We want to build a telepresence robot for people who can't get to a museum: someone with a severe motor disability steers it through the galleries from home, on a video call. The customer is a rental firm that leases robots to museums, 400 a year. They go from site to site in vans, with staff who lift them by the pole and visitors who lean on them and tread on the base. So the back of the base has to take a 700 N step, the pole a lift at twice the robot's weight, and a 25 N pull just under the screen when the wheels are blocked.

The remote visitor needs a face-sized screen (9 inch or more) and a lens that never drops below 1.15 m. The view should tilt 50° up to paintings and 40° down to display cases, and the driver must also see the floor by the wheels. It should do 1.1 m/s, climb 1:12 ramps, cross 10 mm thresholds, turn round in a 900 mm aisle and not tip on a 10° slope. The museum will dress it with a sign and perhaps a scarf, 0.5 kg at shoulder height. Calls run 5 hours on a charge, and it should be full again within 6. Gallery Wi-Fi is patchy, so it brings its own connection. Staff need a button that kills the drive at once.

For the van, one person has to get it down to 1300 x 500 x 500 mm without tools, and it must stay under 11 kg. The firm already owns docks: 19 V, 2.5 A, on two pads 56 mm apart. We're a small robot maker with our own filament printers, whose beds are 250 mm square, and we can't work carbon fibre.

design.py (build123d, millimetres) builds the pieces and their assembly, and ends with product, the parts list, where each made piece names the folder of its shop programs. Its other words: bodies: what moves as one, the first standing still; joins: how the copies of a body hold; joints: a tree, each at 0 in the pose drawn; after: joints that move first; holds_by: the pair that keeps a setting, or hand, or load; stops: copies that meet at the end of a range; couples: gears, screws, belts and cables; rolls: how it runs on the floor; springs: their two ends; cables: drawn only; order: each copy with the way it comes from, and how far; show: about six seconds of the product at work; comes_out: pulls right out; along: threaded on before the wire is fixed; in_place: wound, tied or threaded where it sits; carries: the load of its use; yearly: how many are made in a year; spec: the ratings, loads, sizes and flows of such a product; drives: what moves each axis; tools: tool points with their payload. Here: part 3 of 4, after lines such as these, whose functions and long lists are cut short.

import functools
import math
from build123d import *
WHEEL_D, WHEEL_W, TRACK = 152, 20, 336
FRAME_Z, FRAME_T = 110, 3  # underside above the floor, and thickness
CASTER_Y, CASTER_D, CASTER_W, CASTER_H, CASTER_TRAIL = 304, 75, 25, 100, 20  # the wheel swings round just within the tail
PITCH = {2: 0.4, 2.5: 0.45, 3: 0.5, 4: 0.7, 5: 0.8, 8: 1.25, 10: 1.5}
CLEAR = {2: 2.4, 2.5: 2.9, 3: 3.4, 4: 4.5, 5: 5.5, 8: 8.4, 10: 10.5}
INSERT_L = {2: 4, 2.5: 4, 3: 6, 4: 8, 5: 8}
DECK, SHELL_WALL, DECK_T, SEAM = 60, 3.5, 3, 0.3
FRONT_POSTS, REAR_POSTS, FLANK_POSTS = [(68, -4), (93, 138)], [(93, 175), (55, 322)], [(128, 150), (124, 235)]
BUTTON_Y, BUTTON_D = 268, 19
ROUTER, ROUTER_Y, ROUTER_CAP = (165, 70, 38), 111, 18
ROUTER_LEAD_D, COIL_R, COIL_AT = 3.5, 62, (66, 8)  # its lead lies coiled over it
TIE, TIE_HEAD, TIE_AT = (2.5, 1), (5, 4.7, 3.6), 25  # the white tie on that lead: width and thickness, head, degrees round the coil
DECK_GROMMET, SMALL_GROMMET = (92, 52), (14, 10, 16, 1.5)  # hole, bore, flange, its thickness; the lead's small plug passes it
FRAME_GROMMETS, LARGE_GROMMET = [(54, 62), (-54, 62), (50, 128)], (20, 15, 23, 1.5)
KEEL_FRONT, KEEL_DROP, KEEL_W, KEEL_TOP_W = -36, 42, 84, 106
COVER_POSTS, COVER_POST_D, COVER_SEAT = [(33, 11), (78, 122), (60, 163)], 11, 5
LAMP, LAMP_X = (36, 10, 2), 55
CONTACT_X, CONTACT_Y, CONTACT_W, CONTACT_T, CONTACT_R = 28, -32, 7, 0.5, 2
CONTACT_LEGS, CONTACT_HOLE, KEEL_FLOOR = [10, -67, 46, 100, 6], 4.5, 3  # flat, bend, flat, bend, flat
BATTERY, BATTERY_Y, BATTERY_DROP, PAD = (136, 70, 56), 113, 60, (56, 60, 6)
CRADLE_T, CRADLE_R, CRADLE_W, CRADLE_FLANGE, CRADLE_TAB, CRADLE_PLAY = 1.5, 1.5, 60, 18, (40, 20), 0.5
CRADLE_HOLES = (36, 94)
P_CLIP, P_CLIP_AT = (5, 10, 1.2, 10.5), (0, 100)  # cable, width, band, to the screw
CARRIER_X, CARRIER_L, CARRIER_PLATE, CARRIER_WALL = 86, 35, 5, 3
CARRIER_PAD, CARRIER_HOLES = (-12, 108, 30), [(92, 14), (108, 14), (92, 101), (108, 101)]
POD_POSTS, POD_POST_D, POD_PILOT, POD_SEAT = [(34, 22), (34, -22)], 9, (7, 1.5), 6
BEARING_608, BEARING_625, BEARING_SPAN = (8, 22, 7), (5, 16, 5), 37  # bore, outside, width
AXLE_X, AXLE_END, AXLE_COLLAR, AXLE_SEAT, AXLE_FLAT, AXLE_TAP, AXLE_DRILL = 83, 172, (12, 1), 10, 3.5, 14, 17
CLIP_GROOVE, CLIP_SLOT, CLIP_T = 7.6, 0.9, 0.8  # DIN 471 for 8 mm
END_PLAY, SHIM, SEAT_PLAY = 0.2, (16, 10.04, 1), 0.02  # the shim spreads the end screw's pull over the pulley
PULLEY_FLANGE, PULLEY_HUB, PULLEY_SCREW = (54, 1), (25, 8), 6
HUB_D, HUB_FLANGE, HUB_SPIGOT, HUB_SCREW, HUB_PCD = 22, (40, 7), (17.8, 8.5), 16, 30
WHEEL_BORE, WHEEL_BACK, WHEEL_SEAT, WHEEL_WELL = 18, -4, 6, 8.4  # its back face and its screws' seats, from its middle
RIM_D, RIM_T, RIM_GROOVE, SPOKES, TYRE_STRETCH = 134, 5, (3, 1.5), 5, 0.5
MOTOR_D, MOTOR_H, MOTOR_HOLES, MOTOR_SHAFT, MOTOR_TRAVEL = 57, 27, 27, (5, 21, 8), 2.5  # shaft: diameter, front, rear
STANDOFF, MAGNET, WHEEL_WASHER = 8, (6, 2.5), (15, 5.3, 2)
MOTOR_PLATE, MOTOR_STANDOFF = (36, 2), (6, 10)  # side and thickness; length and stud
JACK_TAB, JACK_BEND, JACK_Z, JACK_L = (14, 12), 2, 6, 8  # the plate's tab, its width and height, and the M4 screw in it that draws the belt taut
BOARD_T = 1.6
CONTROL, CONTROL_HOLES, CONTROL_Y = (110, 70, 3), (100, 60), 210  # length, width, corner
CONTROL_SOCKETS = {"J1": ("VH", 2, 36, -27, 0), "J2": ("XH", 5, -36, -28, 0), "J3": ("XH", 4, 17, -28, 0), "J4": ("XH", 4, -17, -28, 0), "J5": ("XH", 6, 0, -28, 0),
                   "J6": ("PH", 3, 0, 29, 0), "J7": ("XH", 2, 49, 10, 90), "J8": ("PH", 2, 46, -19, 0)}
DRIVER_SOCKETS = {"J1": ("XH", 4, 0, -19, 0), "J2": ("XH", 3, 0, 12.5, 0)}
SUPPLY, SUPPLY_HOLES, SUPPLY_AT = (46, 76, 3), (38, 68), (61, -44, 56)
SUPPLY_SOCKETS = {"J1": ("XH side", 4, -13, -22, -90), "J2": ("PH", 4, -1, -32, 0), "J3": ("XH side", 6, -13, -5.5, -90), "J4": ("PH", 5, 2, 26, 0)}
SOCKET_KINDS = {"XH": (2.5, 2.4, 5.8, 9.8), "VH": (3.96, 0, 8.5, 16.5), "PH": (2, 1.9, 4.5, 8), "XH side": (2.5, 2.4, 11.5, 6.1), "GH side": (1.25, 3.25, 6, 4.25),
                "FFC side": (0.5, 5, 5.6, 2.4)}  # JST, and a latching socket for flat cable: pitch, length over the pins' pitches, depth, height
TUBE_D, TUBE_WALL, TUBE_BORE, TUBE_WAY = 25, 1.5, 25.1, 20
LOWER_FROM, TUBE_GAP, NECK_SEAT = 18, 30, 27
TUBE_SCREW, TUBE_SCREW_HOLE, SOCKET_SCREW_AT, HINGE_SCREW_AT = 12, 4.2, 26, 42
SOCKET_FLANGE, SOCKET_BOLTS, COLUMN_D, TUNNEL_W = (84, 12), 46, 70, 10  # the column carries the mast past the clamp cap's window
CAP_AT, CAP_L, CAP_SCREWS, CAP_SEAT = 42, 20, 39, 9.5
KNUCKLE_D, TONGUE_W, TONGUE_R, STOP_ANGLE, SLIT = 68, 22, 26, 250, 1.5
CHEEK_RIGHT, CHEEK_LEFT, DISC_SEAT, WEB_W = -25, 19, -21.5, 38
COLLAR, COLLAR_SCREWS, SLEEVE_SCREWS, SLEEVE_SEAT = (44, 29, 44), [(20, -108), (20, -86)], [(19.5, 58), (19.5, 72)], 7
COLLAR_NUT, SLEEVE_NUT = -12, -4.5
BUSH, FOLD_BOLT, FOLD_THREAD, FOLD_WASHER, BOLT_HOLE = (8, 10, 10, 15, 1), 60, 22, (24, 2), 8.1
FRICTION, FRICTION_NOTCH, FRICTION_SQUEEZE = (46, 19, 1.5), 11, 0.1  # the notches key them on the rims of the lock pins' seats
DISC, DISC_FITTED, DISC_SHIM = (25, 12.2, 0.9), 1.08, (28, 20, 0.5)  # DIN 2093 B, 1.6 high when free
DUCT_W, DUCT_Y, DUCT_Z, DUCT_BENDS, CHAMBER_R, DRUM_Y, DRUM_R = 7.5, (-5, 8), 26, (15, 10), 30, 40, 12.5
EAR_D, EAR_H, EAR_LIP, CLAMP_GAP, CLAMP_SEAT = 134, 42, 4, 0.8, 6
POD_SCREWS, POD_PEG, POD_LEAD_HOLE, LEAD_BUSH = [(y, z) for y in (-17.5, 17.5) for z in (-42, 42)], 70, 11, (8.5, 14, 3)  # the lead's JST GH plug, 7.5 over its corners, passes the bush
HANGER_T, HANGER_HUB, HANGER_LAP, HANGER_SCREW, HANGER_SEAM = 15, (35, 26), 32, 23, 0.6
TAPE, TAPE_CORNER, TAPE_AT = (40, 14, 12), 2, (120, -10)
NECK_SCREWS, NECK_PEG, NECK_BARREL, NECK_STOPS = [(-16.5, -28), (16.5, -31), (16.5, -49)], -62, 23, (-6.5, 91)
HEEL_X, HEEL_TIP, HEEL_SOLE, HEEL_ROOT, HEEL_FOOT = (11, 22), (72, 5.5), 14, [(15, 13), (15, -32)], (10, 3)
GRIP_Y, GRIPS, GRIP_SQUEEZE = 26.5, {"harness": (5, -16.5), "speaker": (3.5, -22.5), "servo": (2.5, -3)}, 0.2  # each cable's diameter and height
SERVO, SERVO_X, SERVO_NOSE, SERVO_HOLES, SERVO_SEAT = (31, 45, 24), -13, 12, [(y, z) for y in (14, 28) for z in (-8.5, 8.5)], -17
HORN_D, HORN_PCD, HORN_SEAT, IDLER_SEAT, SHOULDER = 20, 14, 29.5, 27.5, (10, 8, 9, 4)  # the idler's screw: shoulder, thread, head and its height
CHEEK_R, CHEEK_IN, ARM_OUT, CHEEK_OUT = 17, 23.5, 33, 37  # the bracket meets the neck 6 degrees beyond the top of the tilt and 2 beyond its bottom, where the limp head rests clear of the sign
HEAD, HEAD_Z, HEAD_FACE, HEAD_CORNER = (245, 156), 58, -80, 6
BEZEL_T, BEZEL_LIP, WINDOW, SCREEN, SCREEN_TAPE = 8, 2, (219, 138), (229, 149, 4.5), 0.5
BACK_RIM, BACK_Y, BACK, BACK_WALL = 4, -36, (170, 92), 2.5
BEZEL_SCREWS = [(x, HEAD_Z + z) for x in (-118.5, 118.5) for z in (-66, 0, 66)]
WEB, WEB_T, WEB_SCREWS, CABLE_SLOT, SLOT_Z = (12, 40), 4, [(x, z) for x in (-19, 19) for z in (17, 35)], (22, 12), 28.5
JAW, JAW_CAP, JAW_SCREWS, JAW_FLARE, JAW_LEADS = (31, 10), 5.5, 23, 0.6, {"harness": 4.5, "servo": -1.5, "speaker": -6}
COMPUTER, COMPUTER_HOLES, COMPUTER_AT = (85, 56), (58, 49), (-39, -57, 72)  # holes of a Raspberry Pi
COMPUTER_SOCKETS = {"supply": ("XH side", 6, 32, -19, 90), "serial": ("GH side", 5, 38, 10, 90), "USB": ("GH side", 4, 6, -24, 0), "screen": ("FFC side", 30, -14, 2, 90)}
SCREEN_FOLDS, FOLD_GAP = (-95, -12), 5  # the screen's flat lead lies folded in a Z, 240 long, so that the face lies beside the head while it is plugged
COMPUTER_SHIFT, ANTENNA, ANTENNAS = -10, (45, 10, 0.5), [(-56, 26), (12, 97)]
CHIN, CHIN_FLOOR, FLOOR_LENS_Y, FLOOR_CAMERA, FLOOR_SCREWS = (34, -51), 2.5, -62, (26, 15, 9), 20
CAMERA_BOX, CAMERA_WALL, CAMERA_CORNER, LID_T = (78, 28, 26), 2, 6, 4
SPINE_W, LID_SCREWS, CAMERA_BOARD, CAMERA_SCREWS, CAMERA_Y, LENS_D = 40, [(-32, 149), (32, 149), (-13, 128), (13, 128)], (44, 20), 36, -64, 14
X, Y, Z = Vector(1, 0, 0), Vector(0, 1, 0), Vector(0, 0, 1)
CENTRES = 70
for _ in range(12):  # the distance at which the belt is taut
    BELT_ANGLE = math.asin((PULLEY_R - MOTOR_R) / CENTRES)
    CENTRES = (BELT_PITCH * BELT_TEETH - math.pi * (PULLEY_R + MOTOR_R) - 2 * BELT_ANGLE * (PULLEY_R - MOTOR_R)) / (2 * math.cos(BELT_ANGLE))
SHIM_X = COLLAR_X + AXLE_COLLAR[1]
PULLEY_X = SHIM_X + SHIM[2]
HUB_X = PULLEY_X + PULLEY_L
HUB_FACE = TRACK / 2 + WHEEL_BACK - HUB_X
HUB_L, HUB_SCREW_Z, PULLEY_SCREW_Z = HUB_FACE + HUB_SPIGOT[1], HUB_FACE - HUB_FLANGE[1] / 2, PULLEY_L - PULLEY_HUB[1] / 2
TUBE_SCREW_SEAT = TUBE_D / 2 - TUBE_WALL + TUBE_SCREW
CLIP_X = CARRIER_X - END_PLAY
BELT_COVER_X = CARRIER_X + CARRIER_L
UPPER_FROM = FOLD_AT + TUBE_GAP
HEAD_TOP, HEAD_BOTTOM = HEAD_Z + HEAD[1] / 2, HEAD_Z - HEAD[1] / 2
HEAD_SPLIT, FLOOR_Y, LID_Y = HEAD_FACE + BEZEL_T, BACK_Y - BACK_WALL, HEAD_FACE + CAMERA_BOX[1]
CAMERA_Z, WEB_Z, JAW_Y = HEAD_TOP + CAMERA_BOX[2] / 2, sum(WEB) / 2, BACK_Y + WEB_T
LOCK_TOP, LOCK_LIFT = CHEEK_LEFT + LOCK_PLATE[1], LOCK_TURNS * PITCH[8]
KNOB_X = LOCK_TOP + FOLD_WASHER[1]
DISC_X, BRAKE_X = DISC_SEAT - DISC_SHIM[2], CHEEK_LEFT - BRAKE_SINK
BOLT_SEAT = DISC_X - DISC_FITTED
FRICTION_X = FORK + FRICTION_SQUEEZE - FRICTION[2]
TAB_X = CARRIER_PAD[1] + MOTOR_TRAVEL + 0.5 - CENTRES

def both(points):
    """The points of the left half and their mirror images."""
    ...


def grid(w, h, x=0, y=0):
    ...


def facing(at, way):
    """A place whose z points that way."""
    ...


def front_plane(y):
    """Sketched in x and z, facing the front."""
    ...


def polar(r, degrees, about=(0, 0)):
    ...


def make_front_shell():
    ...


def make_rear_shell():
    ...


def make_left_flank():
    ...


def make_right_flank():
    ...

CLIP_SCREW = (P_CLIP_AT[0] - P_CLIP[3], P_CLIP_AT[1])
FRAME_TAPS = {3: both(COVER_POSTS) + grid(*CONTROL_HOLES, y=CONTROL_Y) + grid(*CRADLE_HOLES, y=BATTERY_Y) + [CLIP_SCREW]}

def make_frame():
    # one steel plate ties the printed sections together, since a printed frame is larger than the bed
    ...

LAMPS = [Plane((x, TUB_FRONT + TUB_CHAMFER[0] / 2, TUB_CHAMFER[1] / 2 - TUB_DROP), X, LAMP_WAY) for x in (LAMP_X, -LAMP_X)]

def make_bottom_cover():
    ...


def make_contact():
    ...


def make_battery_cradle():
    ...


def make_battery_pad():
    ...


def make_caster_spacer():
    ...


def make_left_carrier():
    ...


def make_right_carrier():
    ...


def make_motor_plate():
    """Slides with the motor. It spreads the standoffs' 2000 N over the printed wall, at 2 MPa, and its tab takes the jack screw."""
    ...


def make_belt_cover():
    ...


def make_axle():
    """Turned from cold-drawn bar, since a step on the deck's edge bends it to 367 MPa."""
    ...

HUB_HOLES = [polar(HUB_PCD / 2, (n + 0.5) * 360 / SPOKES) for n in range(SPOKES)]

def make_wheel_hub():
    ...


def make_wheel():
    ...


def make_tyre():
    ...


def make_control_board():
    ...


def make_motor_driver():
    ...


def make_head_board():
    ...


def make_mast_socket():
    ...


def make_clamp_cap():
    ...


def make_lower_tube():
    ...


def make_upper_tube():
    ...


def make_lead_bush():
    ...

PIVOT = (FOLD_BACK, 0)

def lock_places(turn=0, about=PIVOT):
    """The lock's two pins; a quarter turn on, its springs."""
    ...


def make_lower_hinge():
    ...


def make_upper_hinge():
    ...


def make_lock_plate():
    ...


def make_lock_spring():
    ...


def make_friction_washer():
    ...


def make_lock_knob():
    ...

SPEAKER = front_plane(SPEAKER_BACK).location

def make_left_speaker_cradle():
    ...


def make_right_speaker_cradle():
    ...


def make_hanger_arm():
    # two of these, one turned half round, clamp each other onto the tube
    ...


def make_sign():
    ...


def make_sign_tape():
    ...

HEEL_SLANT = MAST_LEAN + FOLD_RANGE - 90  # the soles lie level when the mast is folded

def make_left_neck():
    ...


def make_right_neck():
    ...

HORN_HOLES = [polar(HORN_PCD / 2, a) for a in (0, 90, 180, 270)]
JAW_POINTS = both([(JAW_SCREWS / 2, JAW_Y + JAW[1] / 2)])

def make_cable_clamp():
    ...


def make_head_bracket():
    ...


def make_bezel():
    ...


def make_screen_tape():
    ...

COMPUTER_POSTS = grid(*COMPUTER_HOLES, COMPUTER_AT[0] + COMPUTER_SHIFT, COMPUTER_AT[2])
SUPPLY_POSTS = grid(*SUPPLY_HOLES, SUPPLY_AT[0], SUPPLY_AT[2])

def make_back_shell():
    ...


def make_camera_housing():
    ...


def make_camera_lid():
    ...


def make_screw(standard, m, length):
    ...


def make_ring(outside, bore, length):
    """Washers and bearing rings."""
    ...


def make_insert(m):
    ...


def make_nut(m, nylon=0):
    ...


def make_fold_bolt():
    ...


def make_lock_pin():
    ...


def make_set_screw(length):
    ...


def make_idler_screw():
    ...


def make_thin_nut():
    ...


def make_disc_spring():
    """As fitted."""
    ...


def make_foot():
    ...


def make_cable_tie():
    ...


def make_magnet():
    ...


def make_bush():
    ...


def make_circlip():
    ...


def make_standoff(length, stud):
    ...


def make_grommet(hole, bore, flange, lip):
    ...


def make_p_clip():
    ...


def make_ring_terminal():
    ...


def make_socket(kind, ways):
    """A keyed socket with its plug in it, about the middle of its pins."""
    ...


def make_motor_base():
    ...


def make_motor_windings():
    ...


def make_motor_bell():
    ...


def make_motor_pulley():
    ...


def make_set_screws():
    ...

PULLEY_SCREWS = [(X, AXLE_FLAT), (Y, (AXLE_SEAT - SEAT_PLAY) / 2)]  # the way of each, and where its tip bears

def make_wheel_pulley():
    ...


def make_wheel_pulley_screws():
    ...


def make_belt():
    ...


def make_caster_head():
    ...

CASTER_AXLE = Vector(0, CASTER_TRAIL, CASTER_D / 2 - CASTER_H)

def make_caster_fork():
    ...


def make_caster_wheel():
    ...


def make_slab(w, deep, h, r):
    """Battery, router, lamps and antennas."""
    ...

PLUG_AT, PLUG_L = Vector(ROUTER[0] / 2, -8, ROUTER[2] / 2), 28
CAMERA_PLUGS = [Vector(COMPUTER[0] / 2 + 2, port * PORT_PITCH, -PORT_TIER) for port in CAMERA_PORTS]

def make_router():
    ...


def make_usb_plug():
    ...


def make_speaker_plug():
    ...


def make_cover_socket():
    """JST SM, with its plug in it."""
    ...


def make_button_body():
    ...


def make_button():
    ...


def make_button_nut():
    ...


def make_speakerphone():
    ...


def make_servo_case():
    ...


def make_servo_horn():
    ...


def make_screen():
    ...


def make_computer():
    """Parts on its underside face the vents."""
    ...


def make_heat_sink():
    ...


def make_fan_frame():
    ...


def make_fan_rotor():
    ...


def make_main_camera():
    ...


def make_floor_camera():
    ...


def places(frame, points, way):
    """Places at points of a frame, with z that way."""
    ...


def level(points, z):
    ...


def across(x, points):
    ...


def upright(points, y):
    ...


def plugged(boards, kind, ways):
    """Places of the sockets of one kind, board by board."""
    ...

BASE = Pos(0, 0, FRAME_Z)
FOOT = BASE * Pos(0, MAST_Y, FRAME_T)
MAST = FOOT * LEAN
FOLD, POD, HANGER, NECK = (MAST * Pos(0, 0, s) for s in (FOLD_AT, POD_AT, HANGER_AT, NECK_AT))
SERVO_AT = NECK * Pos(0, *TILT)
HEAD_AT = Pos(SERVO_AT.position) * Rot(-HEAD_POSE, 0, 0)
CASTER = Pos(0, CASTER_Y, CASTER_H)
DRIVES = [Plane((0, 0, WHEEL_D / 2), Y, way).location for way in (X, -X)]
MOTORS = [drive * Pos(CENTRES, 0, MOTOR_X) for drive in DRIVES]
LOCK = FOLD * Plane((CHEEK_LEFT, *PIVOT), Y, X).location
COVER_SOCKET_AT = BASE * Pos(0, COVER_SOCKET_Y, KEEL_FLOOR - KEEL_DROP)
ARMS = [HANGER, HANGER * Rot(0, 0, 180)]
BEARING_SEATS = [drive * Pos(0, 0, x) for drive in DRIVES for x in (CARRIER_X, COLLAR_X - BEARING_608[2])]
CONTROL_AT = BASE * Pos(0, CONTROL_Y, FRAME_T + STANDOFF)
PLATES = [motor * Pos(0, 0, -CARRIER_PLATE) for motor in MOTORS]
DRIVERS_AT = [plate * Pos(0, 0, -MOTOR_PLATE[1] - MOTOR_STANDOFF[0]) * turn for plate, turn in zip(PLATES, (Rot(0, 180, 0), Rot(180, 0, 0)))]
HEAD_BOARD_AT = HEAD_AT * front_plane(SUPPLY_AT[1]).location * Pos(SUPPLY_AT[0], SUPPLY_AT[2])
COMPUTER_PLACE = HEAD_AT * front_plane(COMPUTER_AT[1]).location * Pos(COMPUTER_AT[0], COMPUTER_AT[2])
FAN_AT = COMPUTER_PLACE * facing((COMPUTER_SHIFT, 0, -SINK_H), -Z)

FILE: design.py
BOARDS = [(CONTROL_AT, CONTROL_SOCKETS), *[(driver, DRIVER_SOCKETS) for driver in DRIVERS_AT], (HEAD_BOARD_AT, SUPPLY_SOCKETS)]
BUTTON_AT, ROUTER_AT = BASE * Pos(0, BUTTON_Y, DECK), BASE * Pos(0, ROUTER_Y, DECK)
SHELL_POSTS = both(FRONT_POSTS) + both(REAR_POSTS) + both(FLANK_POSTS)
CONTACT_HOLES = both([(CONTACT_X, CONTACT_Y + CONTACT_HOLE)])
CAP_POINTS = both([(CAP_SCREWS / 2, CAP_AT)])
CAMERA_POINTS = both([(CAMERA_SCREWS / 2, CAMERA_Z)])
SCREEN_Y = HEAD_FACE + BEZEL_LIP + SCREEN_TAPE
CLIP_TOP = FRAME_T + 2 * P_CLIP[2]
WASHER_X = HUB_X + HUB_L
TUBE_SCREWS = [frame * facing(Z * z + way * TUBE_SCREW_SEAT, way) for frame, z, way in ((MAST, SOCKET_SCREW_AT, X), (FOLD, -HINGE_SCREW_AT, Y), (FOLD, HINGE_SCREW_AT, Y))]
HEEL_WAY = Vector(0, *polar(1, HEEL_SLANT))
COIL = {a: Vector(*polar(COIL_R, a, COIL_AT), min(26 + a / 4, 42)) for a in range(TIE_AT - 10, 260, 20)}
TIE_FROM, TIE_TO = COIL[TIE_AT - 10], COIL[TIE_AT + 10]

if __name__ == "__main__":
    m3x5, m3x6, m3x8, m3x10, m3x12 = (make_screw("ISO4762", 3, n) for n in (5, 6, 8, 10, 12))
    m25x6, m25x8, m2x6 = make_screw("ISO4762", 2.5, 6), make_screw("ISO4762", 2.5, 8), make_screw("ISO4762", 2, 6)
    insert = {m: make_insert(m) for m in INSERT_L}
    assembly = Compound(children=[
        BASE * make_frame(),  # Frame-1
        BASE * make_front_shell(),  # Front shell-1
        BASE * make_rear_shell(),  # Rear shell-1
        BASE * make_left_flank(),  # Left flank-1
        BASE * make_right_flank(),  # Right flank-1
        *[p * insert[3] for p in places(BASE, level(SHELL_POSTS, FRAME_T), -Z)],  # Shell insert
        *[p * m3x8 for p in places(BASE, level(SHELL_POSTS, 0), -Z)],  # Shell screw
        BASE * make_bottom_cover(),  # Bottom cover-1
        *[p * m3x8 for p in places(BASE, level(both(COVER_POSTS), -COVER_SEAT), -Z)],  # Bottom cover screw
        *[BASE * lamp.location * make_slab(*LAMP, 0.5) for lamp in LAMPS],  # Floor lamp
        COVER_SOCKET_AT * make_cover_socket(),  # Cover socket-1
        *[BASE * Pos(x, CONTACT_Y, -KEEL_DROP) * make_contact() for x, _ in CONTACT_HOLES],  # Charging contact
        *[p * make_screw("ISO7380", 3, 8) for p in places(BASE, level(CONTACT_HOLES, -KEEL_DROP), -Z)],  # Contact screw
        *[BASE * Pos(x, y, KEEL_FLOOR - KEEL_DROP) * make_ring_terminal() for x, y in CONTACT_HOLES],  # Ring terminal
        *[BASE * Pos(x, y, KEEL_FLOOR - KEEL_DROP + 0.8) * make_ring(7, 3.2, 0.5) for x, y in CONTACT_HOLES],  # Contact washer
        *[BASE * Pos(x, y, KEEL_FLOOR - KEEL_DROP + 1.3) * make_nut(3) for x, y in CONTACT_HOLES],  # Contact nut
        BASE * Pos(0, BATTERY_Y, -BATTERY_DROP) * make_slab(*BATTERY, 6),  # Battery-1

        BASE * Pos(0, BATTERY_Y, -PAD[2]) * make_battery_pad(),  # Battery pad-1
        BASE * Pos(0, BATTERY_Y, -BATTERY_DROP) * make_battery_cradle(),  # Battery cradle-1
        *[p * make_screw("ISO7380", 3, 5) for p in places(BASE, level(grid(*CRADLE_HOLES, y=BATTERY_Y), -CRADLE_T), -Z)],  # Cradle screw
        *[BASE * Pos(x, y, FRAME_T) * make_grommet(*LARGE_GROMMET) for x, y in FRAME_GROMMETS],  # Frame grommet
        BASE * Pos(*P_CLIP_AT, FRAME_T) * Rot(0, 0, 180) * make_p_clip(),  # Harness clip-1
        BASE * Pos(*CLIP_SCREW, CLIP_TOP) * make_ring(7, 3.2, 0.5),  # Clip washer-1
        BASE * Pos(*CLIP_SCREW, CLIP_TOP + 0.5) * make_screw("ISO7380", 3, 6),  # Clip screw-1
        BASE * Pos(*DECK_GROMMET, DECK) * make_grommet(*SMALL_GROMMET),  # Deck grommet-1
        *[CONTROL_AT * Pos(x, y, -STANDOFF) * make_standoff(STANDOFF, FRAME_T) for x, y in grid(*CONTROL_HOLES)],  # Board standoff
        CONTROL_AT * make_control_board(),  # Control board-1
        *[p * m3x6 for p in places(CONTROL_AT, level(grid(*CONTROL_HOLES), BOARD_T), Z)],  # Control board screw
        *[p * make_socket("VH", 2) for p in plugged(BOARDS, "VH", 2)],  # Battery socket
        *[p * make_socket("XH", 2) for p in plugged(BOARDS, "XH", 2)],  # Two-way socket
        *[p * make_socket("XH", 3) for p in plugged(BOARDS, "XH", 3)],  # Motor socket
        *[p * make_socket("XH", 4) for p in plugged(BOARDS, "XH", 4)],  # Four-way socket
        *[p * make_socket("XH", 5) for p in plugged(BOARDS, "XH", 5)],  # Five-way socket
        *[p * make_socket("XH", 6) for p in plugged(BOARDS, "XH", 6)],  # Six-way socket
        *[p * make_socket("PH", 2) for p in plugged(BOARDS, "PH", 2)],  # Thermistor socket
        *[p * make_socket("PH", 3) for p in plugged(BOARDS, "PH", 3)],  # Button socket
        *[p * make_socket("PH", 4) for p in plugged(BOARDS, "PH", 4)],  # Servo socket
        *[p * make_socket("PH", 5) for p in plugged(BOARDS, "PH", 5)],  # Serial socket
        *[p * make_socket("XH side", 4) for p in plugged(BOARDS, "XH side", 4)],  # Side socket
        *[p * make_socket("XH side", 6) for p in plugged(BOARDS, "XH side", 6)],  # Computer socket
        BUTTON_AT * make_button_body(),  # Power switch-1
        BUTTON_AT * make_button(),  # Power button-1
        BUTTON_AT * make_button_nut(),  # Switch nut-1
        ROUTER_AT * make_router(),  # Router-1
        ROUTER_AT * Pos(PLUG_AT) * make_usb_plug(),  # Router plug-1
        ROUTER_AT * facing((TIE_FROM + TIE_TO) / 2, TIE_TO - TIE_FROM) * make_cable_tie(),  # Cable tie-1
        CASTER * make_caster_spacer(),  # Caster spacer-1
        CASTER * make_caster_head(),  # Caster head-1
        CASTER * make_caster_fork(),  # Caster fork-1
        CASTER * facing(CASTER_AXLE, X) * make_caster_wheel(),  # Caster wheel-1
        BASE * Pos(0, CASTER_Y, FRAME_T) * make_nut(10, 3),  # Caster nut-1
        DRIVES[0] * Pos(0, 0, CARRIER_X) * make_left_carrier(),  # Left carrier-1
        DRIVES[1] * Pos(0, 0, CARRIER_X) * make_right_carrier(),  # Right carrier-1
        *[p * insert[4] for p in places(BASE, level(both(CARRIER_HOLES), 0), Z)],  # Carrier insert
        *[p * make_screw("ISO4762", 4, 10) for p in places(BASE, level(both(CARRIER_HOLES), FRAME_T), Z)],  # Carrier screw
        *[p * make_ring(BEARING_608[1], 13, BEARING_608[2]) for p in BEARING_SEATS],  # Wheel bearing outer ring
        *[p * make_ring(12.5, BEARING_608[0], BEARING_608[2]) for p in BEARING_SEATS],  # Wheel bearing inner ring
        *[drive * Pos(0, 0, AXLE_X) * make_axle() for drive in DRIVES],  # Axle
        *[drive * Pos(0, 0, CLIP_X - CLIP_T) * make_circlip() for drive in DRIVES],  # Circlip
        *[motor * make_motor_base() for motor in MOTORS],  # Motor base
        *[motor * make_motor_windings() for motor in MOTORS],  # Motor stator
        *[motor * make_motor_bell() for motor in MOTORS],  # Motor rotor
        *[motor * Pos(0, 0, -MOTOR_SHAFT[2] - MAGNET[1]) * make_magnet() for motor in MOTORS],  # Encoder magnet
        *[motor * Pos(0, 0, MOTOR_H + 1) * make_motor_pulley() for motor in MOTORS],  # Motor pulley
        *[motor * Pos(0, 0, MOTOR_H + 1) * make_set_screws() for motor in MOTORS],  # Pulley set screws
        *[plate * make_motor_plate() for plate in PLATES],  # Motor plate
        *[plate * facing((CARRIER_PAD[1] - CENTRES + JACK_L, 0, JACK_Z), X) * make_set_screw(JACK_L) for plate in PLATES],  # Jack screw
        *[p * make_standoff(*MOTOR_STANDOFF) for plate in PLATES for p in places(plate, level(grid(MOTOR_HOLES, MOTOR_HOLES), -MOTOR_PLATE[1]), -Z)],  # Motor standoff
        *[p * make_motor_driver() for p in DRIVERS_AT],  # Motor driver
        *[p * m3x5 for driver in DRIVERS_AT for p in places(driver, level(grid(MOTOR_HOLES, MOTOR_HOLES), BOARD_T), Z)],  # Driver screw
        *[drive * Pos(0, 0, SHIM_X) * make_ring(*SHIM) for drive in DRIVES],  # Pulley shim
        *[drive * Pos(0, 0, PULLEY_X) * make_wheel_pulley() for drive in DRIVES],  # Wheel pulley
        *[drive * Pos(0, 0, PULLEY_X) * make_wheel_pulley_screws() for drive in DRIVES],  # Wheel pulley screws
        *[drive * Pos(0, 0, PULLEY_X + 1.5) * make_belt() for drive in DRIVES],  # Belt
        *[drive * Pos(0, 0, BELT_COVER_X) * make_belt_cover() for drive in DRIVES],  # Belt cover
        *[p * insert[3] for drive in DRIVES for p in places(drive, level(POD_POSTS, BELT_COVER_X - POD_PILOT[1] - 0.2), Z)],  # Belt cover insert
        *[p * m3x12 for drive in DRIVES for p in places(drive, level(POD_POSTS, BELT_COVER_X + POD_SEAT), Z)],  # Belt cover screw
        *[drive * Pos(0, 0, HUB_X) * make_wheel_hub() for drive in DRIVES],  # Wheel hub
        *[drive * facing((AXLE_FLAT + HUB_SCREW, 0, HUB_X + HUB_SCREW_Z), X) * make_set_screw(HUB_SCREW) for drive in DRIVES],  # Hub set screw
        *[drive * Pos(0, 0, TRACK / 2) * make_wheel() for drive in DRIVES],  # Wheel
        *[p * make_screw("ISO7380", 4, 16) for drive in DRIVES for p in places(drive, level(HUB_HOLES, TRACK / 2 + WHEEL_SEAT), Z)],  # Flange screw
        *[drive * Pos(0, 0, TRACK / 2) * make_tyre() for drive in DRIVES],  # Tyre
        *[drive * Pos(0, 0, WASHER_X) * make_ring(*WHEEL_WASHER) for drive in DRIVES],  # Wheel washer
        *[drive * Pos(0, 0, WASHER_X + WHEEL_WASHER[2]) * make_screw("ISO7380", 5, 12) for drive in DRIVES],  # Wheel screw
        FOOT * make_mast_socket(),  # Mast socket-1
        *[p * insert[5] for p in places(FOOT, level(grid(SOCKET_BOLTS, SOCKET_BOLTS), 0), -Z)],  # Socket insert
        *[p * make_screw("ISO4762", 5, 10) for p in places(FOOT, level(grid(SOCKET_BOLTS, SOCKET_BOLTS), -FRAME_T), -Z)],  # Socket screw
        MAST * Pos(0, 0, CAP_AT) * make_clamp_cap(),  # Clamp cap-1
        *[p * insert[4] for p in places(MAST, upright(CAP_POINTS, 0.5), Y)],  # Cap insert
        *[p * make_screw("ISO4762", 4, 16) for p in places(MAST, upright(CAP_POINTS, CAP_SEAT), Y)],  # Cap screw
        MAST * Pos(0, 0, LOWER_FROM) * make_lower_tube(),  # Lower tube-1
        MAST * Pos(0, 0, UPPER_FROM) * make_upper_tube(),  # Upper tube-1
        *[p * insert[4] for p in TUBE_SCREWS],  # Tube insert
        *[p * make_screw("ISO4762", 4, TUBE_SCREW) for p in TUBE_SCREWS],  # Tube screw
        FOLD * make_lower_hinge(),  # Lower hinge-1
        FOLD * make_upper_hinge(),  # Upper hinge-1
        *[p * make_screw("ISO4762", 4, 40) for p in places(FOLD, across(COLLAR[0] / 2, COLLAR_SCREWS), X)],  # Collar screw
        *[p * make_nut(4, 1.8) for p in places(FOLD, across(COLLAR_NUT, COLLAR_SCREWS), -X)],  # Collar nut
        *[p * make_screw("ISO4762", 3, 16) for p in places(FOLD, across(SLEEVE_SEAT, SLEEVE_SCREWS), X)],  # Sleeve screw
        *[p * make_nut(3, 1.6) for p in places(FOLD, across(SLEEVE_NUT, SLEEVE_SCREWS), -X)],  # Sleeve nut
        *[FOLD * Plane((x, *PIVOT), Y, X).location * make_friction_washer() for x in (-FRICTION_X - FRICTION[2], FRICTION_X)],  # Friction washer
        *[FOLD * facing(Vector(0, *PIVOT) + way * (TONGUE_W / 2 - BUSH[4]), way) * make_bush() for way in (X, -X)],  # Hinge bush
        FOLD * facing((BOLT_SEAT, *PIVOT), -X) * make_fold_bolt(),  # Hinge bolt-1
        FOLD * facing((DISC_X, *PIVOT), -X) * make_disc_spring(),  # Disc spring-1
        FOLD * facing((DISC_X, *PIVOT), X) * make_ring(*DISC_SHIM),  # Disc shim-1
        FOLD * facing((BRAKE_X, *PIVOT), X) * make_ring(FOLD_WASHER[0], CLEAR[8], FOLD_WASHER[1]),  # Brake washer-1
        FOLD * facing((BRAKE_X + FOLD_WASHER[1], *PIVOT), X) * make_thin_nut(),  # Brake nut-1
        LOCK * make_lock_plate(),  # Lock plate-1
        *[p * make_lock_pin() for p in places(FOLD, across(LOCK_TOP, lock_places()), -X)],  # Lock pin
        *[p * make_lock_spring() for p in places(FOLD, across(CHEEK_LEFT, lock_places(90)), -X)],  # Lock spring
        FOLD * facing((LOCK_TOP, *PIVOT), X) * make_ring(FOLD_WASHER[0], CLEAR[8], FOLD_WASHER[1]),  # Knob washer-1
        FOLD * facing((KNOB_X, *PIVOT), X) * make_nut(8),  # Knob nut-1
        FOLD * facing((KNOB_X, *PIVOT), X) * make_lock_knob(),  # Lock knob-1
        POD * facing((0, -TUBE_D / 2, 0), Y) * make_lead_bush(),  # Lead bush-1
        POD * make_left_speaker_cradle(),  # Left speaker cradle-1
        POD * make_right_speaker_cradle(),  # Right speaker cradle-1
        POD * SPEAKER * make_speakerphone(),  # Speakerphone-1
        POD * SPEAKER * make_speaker_plug(),  # Speaker plug-1
        *[p * insert[3] for p in places(POD, across(-CLAMP_GAP / 2, POD_SCREWS), X)],  # Speaker insert
        *[p * m3x12 for p in places(POD, across(CLAMP_SEAT, POD_SCREWS), X)],  # Speaker screw
        *[arm * make_hanger_arm() for arm in ARMS],  # Hanger arm
        *[arm * facing((HANGER_SCREW, -CLAMP_GAP / 2, 0), Y) * insert[3] for arm in ARMS],  # Hanger insert
        *[arm * facing((-HANGER_SCREW, 2 - CLAMP_SEAT, 0), -Y) * m3x10 for arm in ARMS],  # Hanger screw
        *[HANGER * front_plane(-HANGER_T / 2).location * Pos(x, z) * make_sign_tape() for x, z in both([TAPE_AT])],  # Sign tape
        HANGER * front_plane(-HANGER_T / 2 - TAPE[2]).location * make_sign(),  # Sign-1
        NECK * make_left_neck(),  # Left neck-1
        NECK * make_right_neck(),  # Right neck-1
        *[p * insert[3] for p in places(NECK, across(-CLAMP_GAP / 2, NECK_SCREWS), X)],  # Neck insert
        *[p * m3x12 for p in places(NECK, across(CLAMP_SEAT, NECK_SCREWS), X)],  # Neck screw
        *[p * make_foot() for p in places(NECK, [(side * sum(HEEL_X) / 2, *HEEL_TIP) for side in (1, -1)], -HEEL_WAY)],  # Heel foot
        SERVO_AT * make_servo_case(),  # Tilt servo-1
        HEAD_AT * make_servo_horn(),  # Servo horn-1
        *[p * m25x8 for p in places(SERVO_AT, across(SERVO_SEAT, SERVO_HOLES), -X)],  # Servo screw
        *[p * make_screw("ISO4762", 2.5, 10) for p in places(HEAD_AT, across(HORN_SEAT, HORN_HOLES), X)],  # Horn screw
        HEAD_AT * facing((-IDLER_SEAT, 0, 0), -X) * make_ring(BEARING_625[1], 9, BEARING_625[2]),  # Neck bearing outer ring-1
        SERVO_AT * facing((-IDLER_SEAT, 0, 0), -X) * make_ring(8.5, BEARING_625[0], BEARING_625[2]),  # Neck bearing inner ring-1
        SERVO_AT * facing((-NECK_BARREL, 0, 0), -X) * insert[4],  # Idler insert-1
        SERVO_AT * facing((-NECK_BARREL, 0, 0), -X) * make_idler_screw(),  # Idler screw-1
        HEAD_AT * make_head_bracket(),  # Head bracket-1
        *[p * insert[3] for p in places(HEAD_AT, upright(WEB_SCREWS, BACK_Y), Y)],  # Bracket insert
        *[p * m3x10 for p in places(HEAD_AT, upright(WEB_SCREWS, BACK_Y + WEB_T), Y)],  # Bracket screw
        HEAD_AT * make_cable_clamp(),  # Cable clamp-1
        *[p * insert[2.5] for p in places(HEAD_AT, level(JAW_POINTS, WEB_Z), Z)],  # Jaw insert
        *[p * make_screw("ISO4762", 2.5, 10) for p in places(HEAD_AT, level(JAW_POINTS, WEB_Z + JAW_CAP), Z)],  # Jaw screw
        HEAD_AT * make_back_shell(),  # Back shell-1
        HEAD_AT * make_bezel(),  # Bezel-1
        *[p * insert[2.5] for p in places(HEAD_AT, upright(BEZEL_SCREWS, HEAD_SPLIT), Y)],  # Bezel insert
        *[p * m25x8 for p in places(HEAD_AT, upright(BEZEL_SCREWS, HEAD_SPLIT + BACK_RIM), Y)],  # Bezel screw
        HEAD_AT * front_plane(SCREEN_Y).location * Pos(0, HEAD_Z) * make_screen_tape(),  # Screen tape-1
        HEAD_AT * front_plane(SCREEN_Y + SCREEN[2]).location * Pos(0, HEAD_Z) * make_screen(),  # Screen-1
        COMPUTER_PLACE * make_computer(),  # Computer-1
        *[COMPUTER_PLACE * Pos(port) * make_usb_plug() for port in CAMERA_PLUGS],  # Camera plug
        COMPUTER_PLACE * make_heat_sink(),  # Heat sink-1
        FAN_AT * make_fan_frame(),  # Fan frame-1
        FAN_AT * make_fan_rotor(),  # Fan rotor-1
        HEAD_BOARD_AT * make_head_board(),  # Head board-1
        *[p * insert[2.5] for p in places(HEAD_AT, upright(COMPUTER_POSTS, COMPUTER_AT[1]) + upright(SUPPLY_POSTS, SUPPLY_AT[1]), -Y)],  # Board insert
        *[p * m25x6 for p in places(HEAD_AT, upright(COMPUTER_POSTS, COMPUTER_AT[1] - BOARD_T) + upright(SUPPLY_POSTS, SUPPLY_AT[1] - BOARD_T), -Y)],  # Head board screw
        *[HEAD_AT * front_plane(FLOOR_Y).location * Pos(x, z) * make_slab(*ANTENNA, 1) for x, z in ANTENNAS],  # Antenna
        HEAD_AT * Pos(0, FLOOR_LENS_Y, HEAD_BOTTOM + CHIN_FLOOR) * make_floor_camera(),  # Floor camera-1
        *[p * m2x6 for p in places(HEAD_AT, level(both([(FLOOR_SCREWS / 2, FLOOR_LENS_Y)]), HEAD_BOTTOM), -Z)],  # Floor camera screw
        HEAD_AT * make_camera_housing(),  # Camera housing-1
        HEAD_AT * front_plane(CAMERA_Y).location * Pos(0, CAMERA_Z) * make_main_camera(),  # Main camera-1
        *[p * insert[2] for p in places(HEAD_AT, upright(CAMERA_POINTS, CAMERA_Y), Y)],  # Camera insert
        *[p * m2x6 for p in places(HEAD_AT, upright(CAMERA_POINTS, CAMERA_Y + 1.2), Y)],  # Camera screw
        HEAD_AT * make_camera_lid(),  # Camera lid-1
        *[p * insert[2.5] for p in places(HEAD_AT, upright(LID_SCREWS, LID_Y), Y)],  # Lid insert
        *[p * m25x8 for p in places(HEAD_AT, upright(LID_SCREWS, LID_Y + LID_T), Y)],  # Lid screw
    ])


# ---------------------------------------------------------------- product
def some(name, last, first=1):
    return [f"{name}-{n}" for n in range(first, last + 1)]


def one(*names, n=1):
    return [f"{name}-{n}" for name in names]


def joined(copies, host, how="press"):
    return [[copy, host, how] for copy in copies]


def point(frame, *xyz):
    return list((frame * Pos(*xyz)).position)


def heading(frame, way):
    return list((frame * Pos(way)).position - frame.position)


def put(copies, frame=None, way=None, travel=30):
    return {"put": copies, "from": heading(frame, way), "travel": travel} if frame else {"put": copies}


def made(folder, material="PETG", finish="black plastic", **more):
    return {"folder": folder, "material": material, "finish": finish, **more}


def unit(name, material, finish, grams, **more):
    return {"bought": name, "material": material, "finish": finish, "grams": grams, **more}


def thread(m, start, way, length, male=False, pitch=None):
    return {"male": male, "d": m, "pitch": pitch or PITCH[m], "from": list(start), "to": list(Vector(start) + way * length)}


def via(body, frame, *points):
    return [(body, (frame * Pos(p)).position) for p in points]


def lead(d, corners, finish="black rubber"):
    """A cable along straight runs, its corners rounded to 3.5 diameters."""
    ways = [(b - a).normalized() for (_, a), (_, b) in zip(corners, corners[1:])]
    through = [(*corners[0], ways[0])]
    for (body, p), before, after in zip(corners[1:], ways, ways[1:]):
        cut = 3.5 * d * math.tan(math.radians(before.get_angle(after)) / 2)
        if (p - before * cut - through[-1][1]).length < 0.3 and len(through) > 1:  # one bend runs into the next
            through.pop()
        through += [(body, p - before * cut, before), (body, p + after * cut, after)]
    through.append((*corners[-1], ways[-1]))
    return {"d": d, "finish": finish, "through": [[body, list(p), list(way)] for body, p, way in through]}


def plug(body, board, socket, rise, beside=0):
    """The last run of a cable into a socket."""
    kind, _, x, y, turn = socket
    _, _, deep, high = SOCKET_KINDS[kind]
    face, way = (Vector(beside, -0.5 - deep, high / 2), -Y) if "side" in kind else (Vector(beside, 0, high), Z)
    return via(body, board * Pos(x, y, BOARD_T) * Rot(0, 0, turn), face + way * rise, face)


def to_control(name, rise, beside=0):
    return plug("base", CONTROL_AT, CONTROL_SOCKETS[name], rise, beside)


def to_head_board(name, rise):
    return plug("head", HEAD_BOARD_AT, SUPPLY_SOCKETS[name], rise)


def to_computer(name, rise):
    return plug("head", COMPUTER_PLACE, COMPUTER_SOCKETS[name], rise)


def through_jaw(name, y):
    """A lead's straight run from its loop through clamp and slot into the head."""
    return via("head", HEAD_AT, (JAW_LEADS[name], LOOP_IN, WEB_Z), (JAW_LEADS[name], y, WEB_Z))


def to_camera_plug(n, rise):
    return via("head", COMPUTER_PLACE, *[CAMERA_PLUGS[n - 1] + X * (PLUG_L + out) for out in (rise, 0)])


def drive_steps(n):
    drive, side = DRIVES[n - 1], SIDES[n - 1]
    ring = lambda k: one("Wheel bearing outer ring", "Wheel bearing inner ring", n=k)
    four = lambda name: some(name, 4 * n, 4 * n - 3)
    return [
        {"group": f"{side} driver", "steps": [put(one("Motor driver", n=n)), put([f"Motor socket-{n}", f"Four-way socket-{2 + n}"], drive, -Z)]},
        {"group": f"{side} axle", "steps": [put(one("Axle", n=n)), put(ring(2 * n), drive, -Z, 50)]},
        {"group": f"{side} wheel", "steps": [put(one("Wheel", n=n)), put(one("Tyre", n=n), drive, Z)]},
        {"group": f"{side} drive", "steps": [
            put([f"{side.title()} carrier-1"]), put(four("Carrier insert"), BASE, Z), put(some("Belt cover insert", 2 * n, 2 * n - 1), drive, Z),
            # No press force passes the balls. The outboard bearing goes onto the axle by its inner ring, and with it into the carrier by its outer ring.
            # A flat sleeve then presses the inboard one by both rings at once, with axle and carrier backed.
            put([f"@{side} axle"], drive, Z, 60), put(ring(2 * n - 1), drive, -Z), put(one("Circlip", n=n), drive, -Z),
            put(one("Motor base", "Motor stator", "Motor rotor", n=n), drive, Z, 60), put(one("Motor plate", n=n), drive, -Z), put(four("Motor standoff"), drive, -Z),
            put(one("Motor pulley", "Pulley set screws", n=n), drive, Z), put(one("Pulley shim", n=n), drive, Z, 60), put(one("Wheel pulley", "Wheel pulley screws", n=n), drive, Z, 60),
            # The belt goes on slack. The jack screw draws it to 35 N a strand, and only then are the standoffs, still in the open, tightened.
            put(one("Belt", n=n), drive, Z, 60), put(one("Jack screw", n=n), drive, X),
            put(one("Encoder magnet", n=n), drive, -Z), put([f"@{side} driver"], drive, -Z), put(four("Driver screw"), drive, -Z), put(one("Belt cover", n=n), drive, Z, 60),
            put(some("Belt cover screw", 2 * n, 2 * n - 1), drive, Z, 50), put(one("Wheel hub", n=n), drive, Z),
            put(one("Wheel washer", n=n), drive, Z), put(one("Wheel screw", n=n), drive, Z), put(one("Hub set screw", n=n), drive, X),
            put([f"@{side} wheel"], drive, Z, 50), put(some("Flange screw", SPOKES * n, SPOKES * (n - 1) + 1), drive, Z)]}]


SIDES = ("left", "right")
MOTOR_NAME, PULLEY_NAME = "brushless outrunner motor 5010, 75 KV, 1.2 ohm, 12 V 30 W, double shaft 5", "timing pulley GT2, 16 teeth, 10 mm belt, bore 5"
WHEEL_PULLEY_NAME = "timing pulley GT2, 80 teeth, 10 mm belt, bore 10"
CASTER_NAME, BUTTON_NAME = "swivel caster 75 x 25, polyurethane tread, threaded stem M10 x 25, 100 kg", "latching push switch 19 mm, flush, 5 A, ring lit 12 V"
SERVO_NAME, COMPUTER_NAME = "serial bus servo 7.4 V, 2.3 N m stall, 266:1, with magnetic encoder", "x86 single-board computer 85 x 56, 5 V 8 W, with Wi-Fi, heat sink, fan, and keyed headers for supply, 3.3 V serial, USB and the screen's flat lead"
STANDARD = {
    "ISO4762 M2x6": ["Camera screw", "Floor camera screw"], "ISO4762 M2.5x6": ["Head board screw"], "ISO4762 M2.5x8": ["Servo screw", "Bezel screw", "Lid screw"],
    "ISO4762 M2.5x10": ["Horn screw", "Jaw screw"], "ISO4762 M3x5": ["Driver screw"], "ISO4762 M3x6": ["Control board screw"], "ISO4762 M3x8": ["Shell screw", "Bottom cover screw"],
    "ISO4762 M3x10": ["Hanger screw", "Bracket screw"], "ISO4762 M3x12": ["Belt cover screw", "Speaker screw", "Neck screw"], "ISO4762 M3x16": ["Sleeve screw"],
    "ISO4762 M4x10": ["Carrier screw"], "ISO4762 M4x12": ["Tube screw"], "ISO4762 M4x16": ["Cap screw"], "ISO4762 M5x10": ["Socket screw"], "ISO4026 M4x8": ["Jack screw"], "ISO2338 8x18": ["Lock pin"],
    "ISO7380 M3x5": ["Cradle screw"], "ISO7380 M3x6": ["Clip screw"], "ISO7380 M4x16": ["Flange screw"], "ISO7380 M5x12": ["Wheel screw"], "ISO4026 M4x16": ["Hub set screw"], "FOOT 10x3": ["Heel foot"],
    "ISO4032 M3": ["Contact nut"], "ISO10511 M3": ["Sleeve nut"], "ISO10511 M4": ["Collar nut"], "ISO4032 M8": ["Knob nut"], "ISO7040 M10": ["Caster nut"], "ISO4035 M8": ["Brake nut"],
    "ISO7089 M3": ["Clip washer"], "DIN137 M3": ["Contact washer"],
    "INSERT M2x4": ["Camera insert"], "INSERT M2.5x4": ["Bezel insert", "Board insert", "Lid insert", "Jaw insert"], "INSERT M4x8": ["Carrier insert", "Cap insert", "Idler insert", "Tube insert"], "INSERT M5x8": ["Socket insert"],
    "INSERT M3x6": ["Shell insert", "Belt cover insert", "Speaker insert", "Hanger insert", "Neck insert", "Bracket insert"],
    "MAGNET 6x2.5": ["Encoder magnet"],  # magnetised across its diameter
    "BEARING 608": ["Wheel bearing outer ring", "Wheel bearing inner ring"], "BEARING 625": ["Neck bearing outer ring", "Neck bearing inner ring"]}
PRINTED = ["Front shell", "Rear shell", "Left flank", "Right flank", "Bottom cover", "Left carrier", "Right carrier", "Belt cover", "Wheel",
           "Mast socket", "Clamp cap", "Lower hinge", "Upper hinge", "Lock knob", "Lead bush", "Left speaker cradle", "Right speaker cradle", "Hanger arm", "Left neck", "Right neck",
           "Head bracket", "Cable clamp", "Back shell", "Bezel", "Camera housing", "Camera lid"]
CONTROL_PLUGS = [*one("Battery socket", "Two-way socket", "Five-way socket", "Six-way socket", "Button socket", "Thermistor socket"), *some("Four-way socket", 2)]
HEAD_PLUGS = one("Side socket", "Computer socket", "Servo socket", "Serial socket")
HARNESS_D, HARNESS_Z = GRIPS["harness"]
HARNESS_LOW = FRAME_T + P_CLIP[2] + HARNESS_D / 2
HARNESS_HIGH = HARNESS_LOW + 7 * HARNESS_D
HARNESS_BENDS = [(5, 22), (DRUM_Y + DRUM_R + HARNESS_D / 2, 15.5)]  # corners of its loop above the fold's pivot, and mirrored below it
LOOP_Y, LOOP_Z, LOOP_IN = 62, 33, -10  # the neck's cables loop behind it, long enough for the deepest nod, and run into the head
SCREEN_PORT_X, _, SCREEN_LEAD_Z = (HEAD_AT.inverse() * Pos(to_computer("screen", 0)[-1][1])).position
SCREEN_LEAD_Y = SCREEN_Y + SCREEN[2] + 2
SCREEN_LEAD = [(20, SCREEN_LEAD_Y), (SCREEN_FOLDS[0], SCREEN_LEAD_Y), *[(x, SCREEN_LEAD_Y + FOLD_GAP) for x in SCREEN_FOLDS]]

product = {
    "name": "Ohmni telepresence robot, museum",
    "yearly": 400,
    "pieces": {
        **{name: made(name.lower().replace(" ", "_")) for name in PRINTED},
        "Frame": made("frame", "mild steel S235", "black paint", threads=[thread(m, (x, y, 0), Z, FRAME_T) for m, points in FRAME_TAPS.items() for x, y in points]),
        "Battery cradle": made("battery_cradle", "galvanised steel DX51D", "zinc steel"),
        "Motor plate": made("motor_plate", "galvanised steel DX51D", "zinc steel", threads=[thread(4, (TAB_X, 0, JACK_Z), X, MOTOR_PLATE[1])]),
        "Lock plate": made("lock_plate", "aluminium 6061-T6", "black anodised"),
        "Lock spring": made("lock_spring", "stainless steel 304", "stainless steel"),
        "Battery pad": made("battery_pad", "foam", "dark grey foam"),
        "Charging contact": made("charging_contact", "phosphor bronze", "nickel", flexible=True),
        "Caster spacer": made("caster_spacer", "aluminium 6061-T6", "aluminium"),
        "Axle": made("axle", "steel C45", "steel", threads=[thread(5, (0, 0, AXLE_END - AXLE_X), -Z, AXLE_TAP)]),
        "Wheel hub": made("wheel_hub", "aluminium 6061-T6", "black anodised",
                          threads=[*[thread(4, (x, y, HUB_FACE), -Z, HUB_FLANGE[1]) for x, y in HUB_HOLES], thread(4, (AXLE_SEAT / 2, 0, HUB_SCREW_Z), X, (HUB_FLANGE[0] - AXLE_SEAT) / 2)]),
        "Tyre": made("tyre", "rubber NR", "black rubber"),
        "Lower tube": made("lower_tube", "aluminium 6061-T6", "black anodised"),
        "Upper tube": made("upper_tube", "aluminium 6061-T6", "black anodised"),
        "Friction washer": made("friction_washer", "rubber NBR", "black rubber"),
        "Sign": made("sign", "card", "black card"),
        "Sign tape": made("sign_tape", "foam", "dark grey foam"),
        "Screen tape": made("screen_tape", "foam", "dark grey foam"),
        "Control board": made("control_board", "FR4", "green"),
        "Motor driver": made("motor_driver", "FR4", "green"),
        "Head board": made("head_board", "FR4", "green"),
        **{name: {"bought": standard} for standard, names in STANDARD.items() for name in names},
        "Contact screw": {"bought": "ISO7380 M3x8", "finish": "nickel"},
        "Collar screw": {"bought": "ISO4762 M4x40", "finish": "zinc steel"},
        "Hinge bolt": unit("carriage bolt M8 x 60, DIN 603, full shank, 8.8", "steel 8.8", "black steel", 29, threads=[thread(8, (0, 0, FOLD_THREAD - FOLD_BOLT), -Z, FOLD_THREAD, True)]),
        "Idler screw": unit("shoulder screw 5 x 10, M4, 12.9", "alloy steel 12.9", "blackened steel", 4, threads=[thread(4, (0, 0, -2), -Z, SHOULDER[1] - 2, True)]),
        "Pulley shim": unit("shim ring 10 x 16 x 1, steel, DIN 988", "steel strip, cold rolled", "steel", 0.96),
        "Harness clip": unit("nylon P-clip 5 mm, 10 wide, M4, black", "PA6", "black plastic", 0.6, flexible=True),
        "Disc spring": unit("disc spring DIN 2093 B 25, 862 N at its fitted height of 1.08", "spring steel 51CrV4", "phosphated, dark grey", 2.6),
        "Disc shim": unit("shim ring 20 x 28 x 0.5, steel, DIN 988", "steel strip, cold rolled", "steel", 1.18),
        **{name: unit("large or penny washer ISO7093 M8, 24 x 2, zinc steel", "mild steel", "zinc steel", 6.23) for name in ("Brake washer", "Knob washer")},
        "Cable tie": unit("white nylon cable tie, 2.5 wide, closed round a 3.5 mm lead", "PA6", "white plastic", 0.3),
        "Wheel washer": unit("heavy washer DIN 7349 M5, 15 x 2", "steel", "black steel", 2.4),
        "Circlip": unit("shaft circlip DIN 471 8 x 0.8, groove 7.6 x 0.9", "spring steel", "black steel", 0.24, flexible=True),
        "Hinge bush": unit("flanged plain bush 8 x 10 x 10, flange 15, plastic", "acetal (POM)", "grey plastic", 0.55),
        "Frame grommet": unit("narrow-flange rubber grommet 15 x 20 x 23, groove 3", "rubber", "black rubber", 1.4, flexible=True),
        "Deck grommet": unit("narrow-flange rubber grommet 10 x 14 x 16, groove 3", "rubber", "black rubber", 0.9, flexible=True),
        **{name: unit(f"brass standoff M3 x {long}, male-female, stud {stud}", "brass", "brass", 1.7, threads=[thread(3, (0, 0, 0), -Z, stud, True), thread(3, (0, 0, long), -Z, long - 1.5)])
           for name, long, stud in (("Board standoff", STANDOFF, FRAME_T), ("Motor standoff", *MOTOR_STANDOFF))},
        "Ring terminal": unit("uninsulated ring terminal M3, 0.5 to 1.5 mm2", "copper", "tin", 0.6),
        "Battery socket": unit("keyed connector JST VH, 2 ways, 10 A, with plug", "PA6", "white plastic", 1.5),
        "Two-way socket": unit("keyed connector JST XH, 2 ways, 3 A, with plug", "PA6", "white plastic", 0.4),
        "Motor socket": unit("keyed connector JST XH, 3 ways, 3 A, with plug", "PA6", "white plastic", 0.5),
        "Four-way socket": unit("keyed connector JST XH, 4 ways, 3 A, with plug", "PA6", "white plastic", 0.7),
        "Five-way socket": unit("keyed connector JST XH, 5 ways, 3 A, with plug", "PA6", "white plastic", 0.9),
        "Six-way socket": unit("keyed connector JST XH, 6 ways, 3 A, with plug", "PA6", "white plastic", 1),
        "Thermistor socket": unit("keyed connector JST PH, 2 ways, 2 A, with plug", "PA6", "white plastic", 0.2),
        "Button socket": unit("keyed connector JST PH, 3 ways, 2 A, with plug", "PA6", "white plastic", 0.3),
        "Servo socket": unit("keyed connector JST PH, 4 ways, 2 A, with plug", "PA6", "white plastic", 0.4),
        "Serial socket": unit("keyed connector JST PH, 5 ways, 2 A, with plug", "PA6", "white plastic", 0.5),
        "Cover socket": unit("keyed in-line connector JST SM, 4 ways, 3 A, with plug", "PA6", "black plastic", 2),
        "Side socket": unit("keyed connector JST XH, side entry, 4 ways, 3 A, with plug", "PA6", "white plastic", 0.8),
        "Computer socket": unit("keyed connector JST XH, side entry, 6 ways, 3 A, with plug", "PA6", "white plastic", 1.1),
        "Battery": unit("LiFePO4 battery pack 12.8 V 7.4 Ah 95 Wh, with protection board, balancer, 10 A fuse, and a thermistor of 10k B3380 on its own lead", "cells in shrink wrap", "blue plastic", 1050),
        "Floor lamp": unit("LED strip 12 V 0.7 W, blue", "LEDs on flexible board", "#20a0ff plastic", 2),
        "Power switch": unit(BUTTON_NAME, "stainless steel", "stainless steel", 21.6, threads=[thread(BUTTON_D, (0, 0, 0), -Z, 16, True, 1)]),
        "Power button": unit(BUTTON_NAME, "stainless steel", "stainless steel", 3.6),
        "Switch nut": unit(BUTTON_NAME, "brass", "nickel", 4.2, threads=[thread(BUTTON_D, (0, 0, -DECK_T), -Z, 3, pitch=1)]),
        "Router": unit("cellular router, USB 5 V 3 W", "ABS case", "black plastic", 260),
        **{name: unit("USB-A plug, moulded", "PVC", "black plastic", 6) for name in ("Router plug", "Camera plug")},
        "Speaker plug": unit("USB-C plug, moulded, on a lead to a JST GH plug", "PVC", "black plastic", 2),
        "Caster head": unit(CASTER_NAME, "steel", "zinc steel", 63, threads=[thread(10, (0, 0, 0), Z, 25, True)]),
        "Caster fork": unit(CASTER_NAME, "steel", "black paint", 118),
        "Caster wheel": unit(CASTER_NAME, "polyurethane on PA6", "black rubber", 101),
        "Motor base": unit(MOTOR_NAME, "aluminium 7075", "black anodised", 25, threads=[thread(3, (x, y, 0), Z, 4) for x, y in grid(MOTOR_HOLES, MOTOR_HOLES)]),
        "Motor stator": unit(MOTOR_NAME, "copper on silicon steel", "copper", 110),
        "Motor rotor": unit(MOTOR_NAME, "aluminium and steel", "grey anodised", 85),
        "Motor pulley": unit(PULLEY_NAME, "aluminium 6061", "aluminium", 3.5, threads=[thread(3, Z * 3 + way * 2.5, way, 4) for way in (X, Y)]),
        "Pulley set screws": unit(PULLEY_NAME, "steel 45H", "black steel", 0.27, threads=[thread(3, Z * 3 + way * 2.5, way, 3, True) for way in (X, Y)]),
        "Wheel pulley": unit(WHEEL_PULLEY_NAME, "aluminium 6061", "aluminium", 75,
                             threads=[thread(4, Z * PULLEY_SCREW_Z + way * AXLE_SEAT / 2, way, (PULLEY_HUB[0] - AXLE_SEAT) / 2) for way, _ in PULLEY_SCREWS]),
        "Wheel pulley screws": unit(WHEEL_PULLEY_NAME, "steel 45H", "black steel", 1, threads=[thread(4, Z * PULLEY_SCREW_Z + way * tip, way, PULLEY_SCREW, True) for way, tip in PULLEY_SCREWS]),
        "Belt": unit("timing belt GT2 2 mm, 10 wide, endless, 240 long, 120 teeth", "rubber", "black rubber", 3.2, flexible=True),
        "Speakerphone": unit("USB speakerphone 120 x 33, 5 V 2.5 W, with far-field microphone", "ABS case", "black plastic", 195),
        "Tilt servo": unit(SERVO_NAME, "PA6-GF30 case", "black plastic", 56, threads=[thread(2.5, (SERVO_X, y, z), X, 6) for y, z in SERVO_HOLES]),
        "Servo horn": unit(SERVO_NAME, "aluminium", "black anodised", 4, threads=[thread(2.5, (CHEEK_IN, y, z), -X, 5.2) for y, z in HORN_HOLES]),
        "Screen": unit("LCD touch screen 10.1 inch, 1280 x 800, 5 V 3 W", "glass", "#0a0a0c glass", 260),
        "Computer": unit(COMPUTER_NAME, "FR4", "green", 55),
        "Heat sink": unit(COMPUTER_NAME, "aluminium", "black anodised", 20),
        "Fan frame": unit(COMPUTER_NAME, "PBT-GF30", "black plastic", 4),
        "Fan rotor": unit(COMPUTER_NAME, "PBT-GF30", "black plastic", 3),
        "Antenna": unit("self-adhesive antenna 2.4 and 5 GHz", "flexible board", "black plastic", 1),
        "Main camera": unit("USB camera module 13 megapixels, wide-angle M12 lens, 5 V 1 W", "FR4 and glass", "#101014 glass", 14),
        "Floor camera": unit("USB camera module, fisheye M12 lens, 5 V 0.5 W", "FR4 and glass", "#101014 glass", 8,
                             threads=[thread(2, (x, 0, 0), Z, 5) for x in (FLOOR_SCREWS / 2, -FLOOR_SCREWS / 2)])},
    "bodies": {
        "base": ["Frame-1"],
        **{f"{side} wheel": [*one("Axle", "Circlip", "Pulley shim", "Wheel pulley", "Wheel pulley screws", "Wheel hub", "Hub set screw", "Wheel", "Tyre", "Wheel washer", "Wheel screw", n=n),
                             *some("Flange screw", SPOKES * n, SPOKES * (n - 1) + 1), *some("Wheel bearing inner ring", 2 * n, 2 * n - 1)]
           for n, side in enumerate(SIDES, 1)},
        **{f"{side} rotor": one("Motor rotor", "Encoder magnet", "Motor pulley", "Pulley set screws", n=n) for n, side in enumerate(SIDES, 1)},
        "caster fork": ["Caster fork-1"], "caster wheel": ["Caster wheel-1"], "button": ["Power button-1"], "knob": ["Lock knob-1", "Knob nut-1"], "fan": ["Fan rotor-1"],
        "lock pins": ["Lock plate-1", "Knob washer-1", *some("Lock pin", 2)],
        "mast": [*one("Upper hinge", "Upper tube", "Lead bush", "Left speaker cradle", "Right speaker cradle", "Speakerphone", "Sign", "Left neck", "Right neck", "Tilt servo", "Neck bearing inner ring"),
                 *one("Idler insert", "Idler screw", "Speaker plug"), *one("Tube insert", "Tube screw", n=3), *some("Friction washer", 2), *some("Heel foot", 2),
                 *[copy for name, count in (("Sleeve screw", 2), ("Sleeve nut", 2), ("Hinge bush", 2), ("Speaker insert", 4), ("Speaker screw", 4), ("Hanger arm", 2),
                                                           ("Hanger insert", 2), ("Hanger screw", 2), ("Sign tape", 2), ("Neck insert", 3), ("Neck screw", 3), ("Servo screw", 4))
                                  for copy in some(name, count)]],
        "head": [*one("Head bracket", "Servo horn", "Neck bearing outer ring", "Fan frame", "Back shell", "Bezel", "Screen tape", "Screen", "Computer", "Heat sink", "Head board",
                      "Floor camera", "Camera housing", "Main camera", "Camera lid", "Cable clamp"), *HEAD_PLUGS, *some("Jaw insert", 2), *some("Jaw screw", 2),
                 *[copy for name, count in (("Horn screw", 4), ("Bracket insert", 4), ("Bracket screw", 4), ("Bezel insert", 6), ("Bezel screw", 6), ("Board insert", 8),
                                            ("Head board screw", 8), ("Antenna", 2), ("Camera plug", 2), ("Floor camera screw", 2), ("Camera insert", 2), ("Camera screw", 2), ("Lid insert", 4), ("Lid screw", 4))
                   for copy in some(name, count)]]},
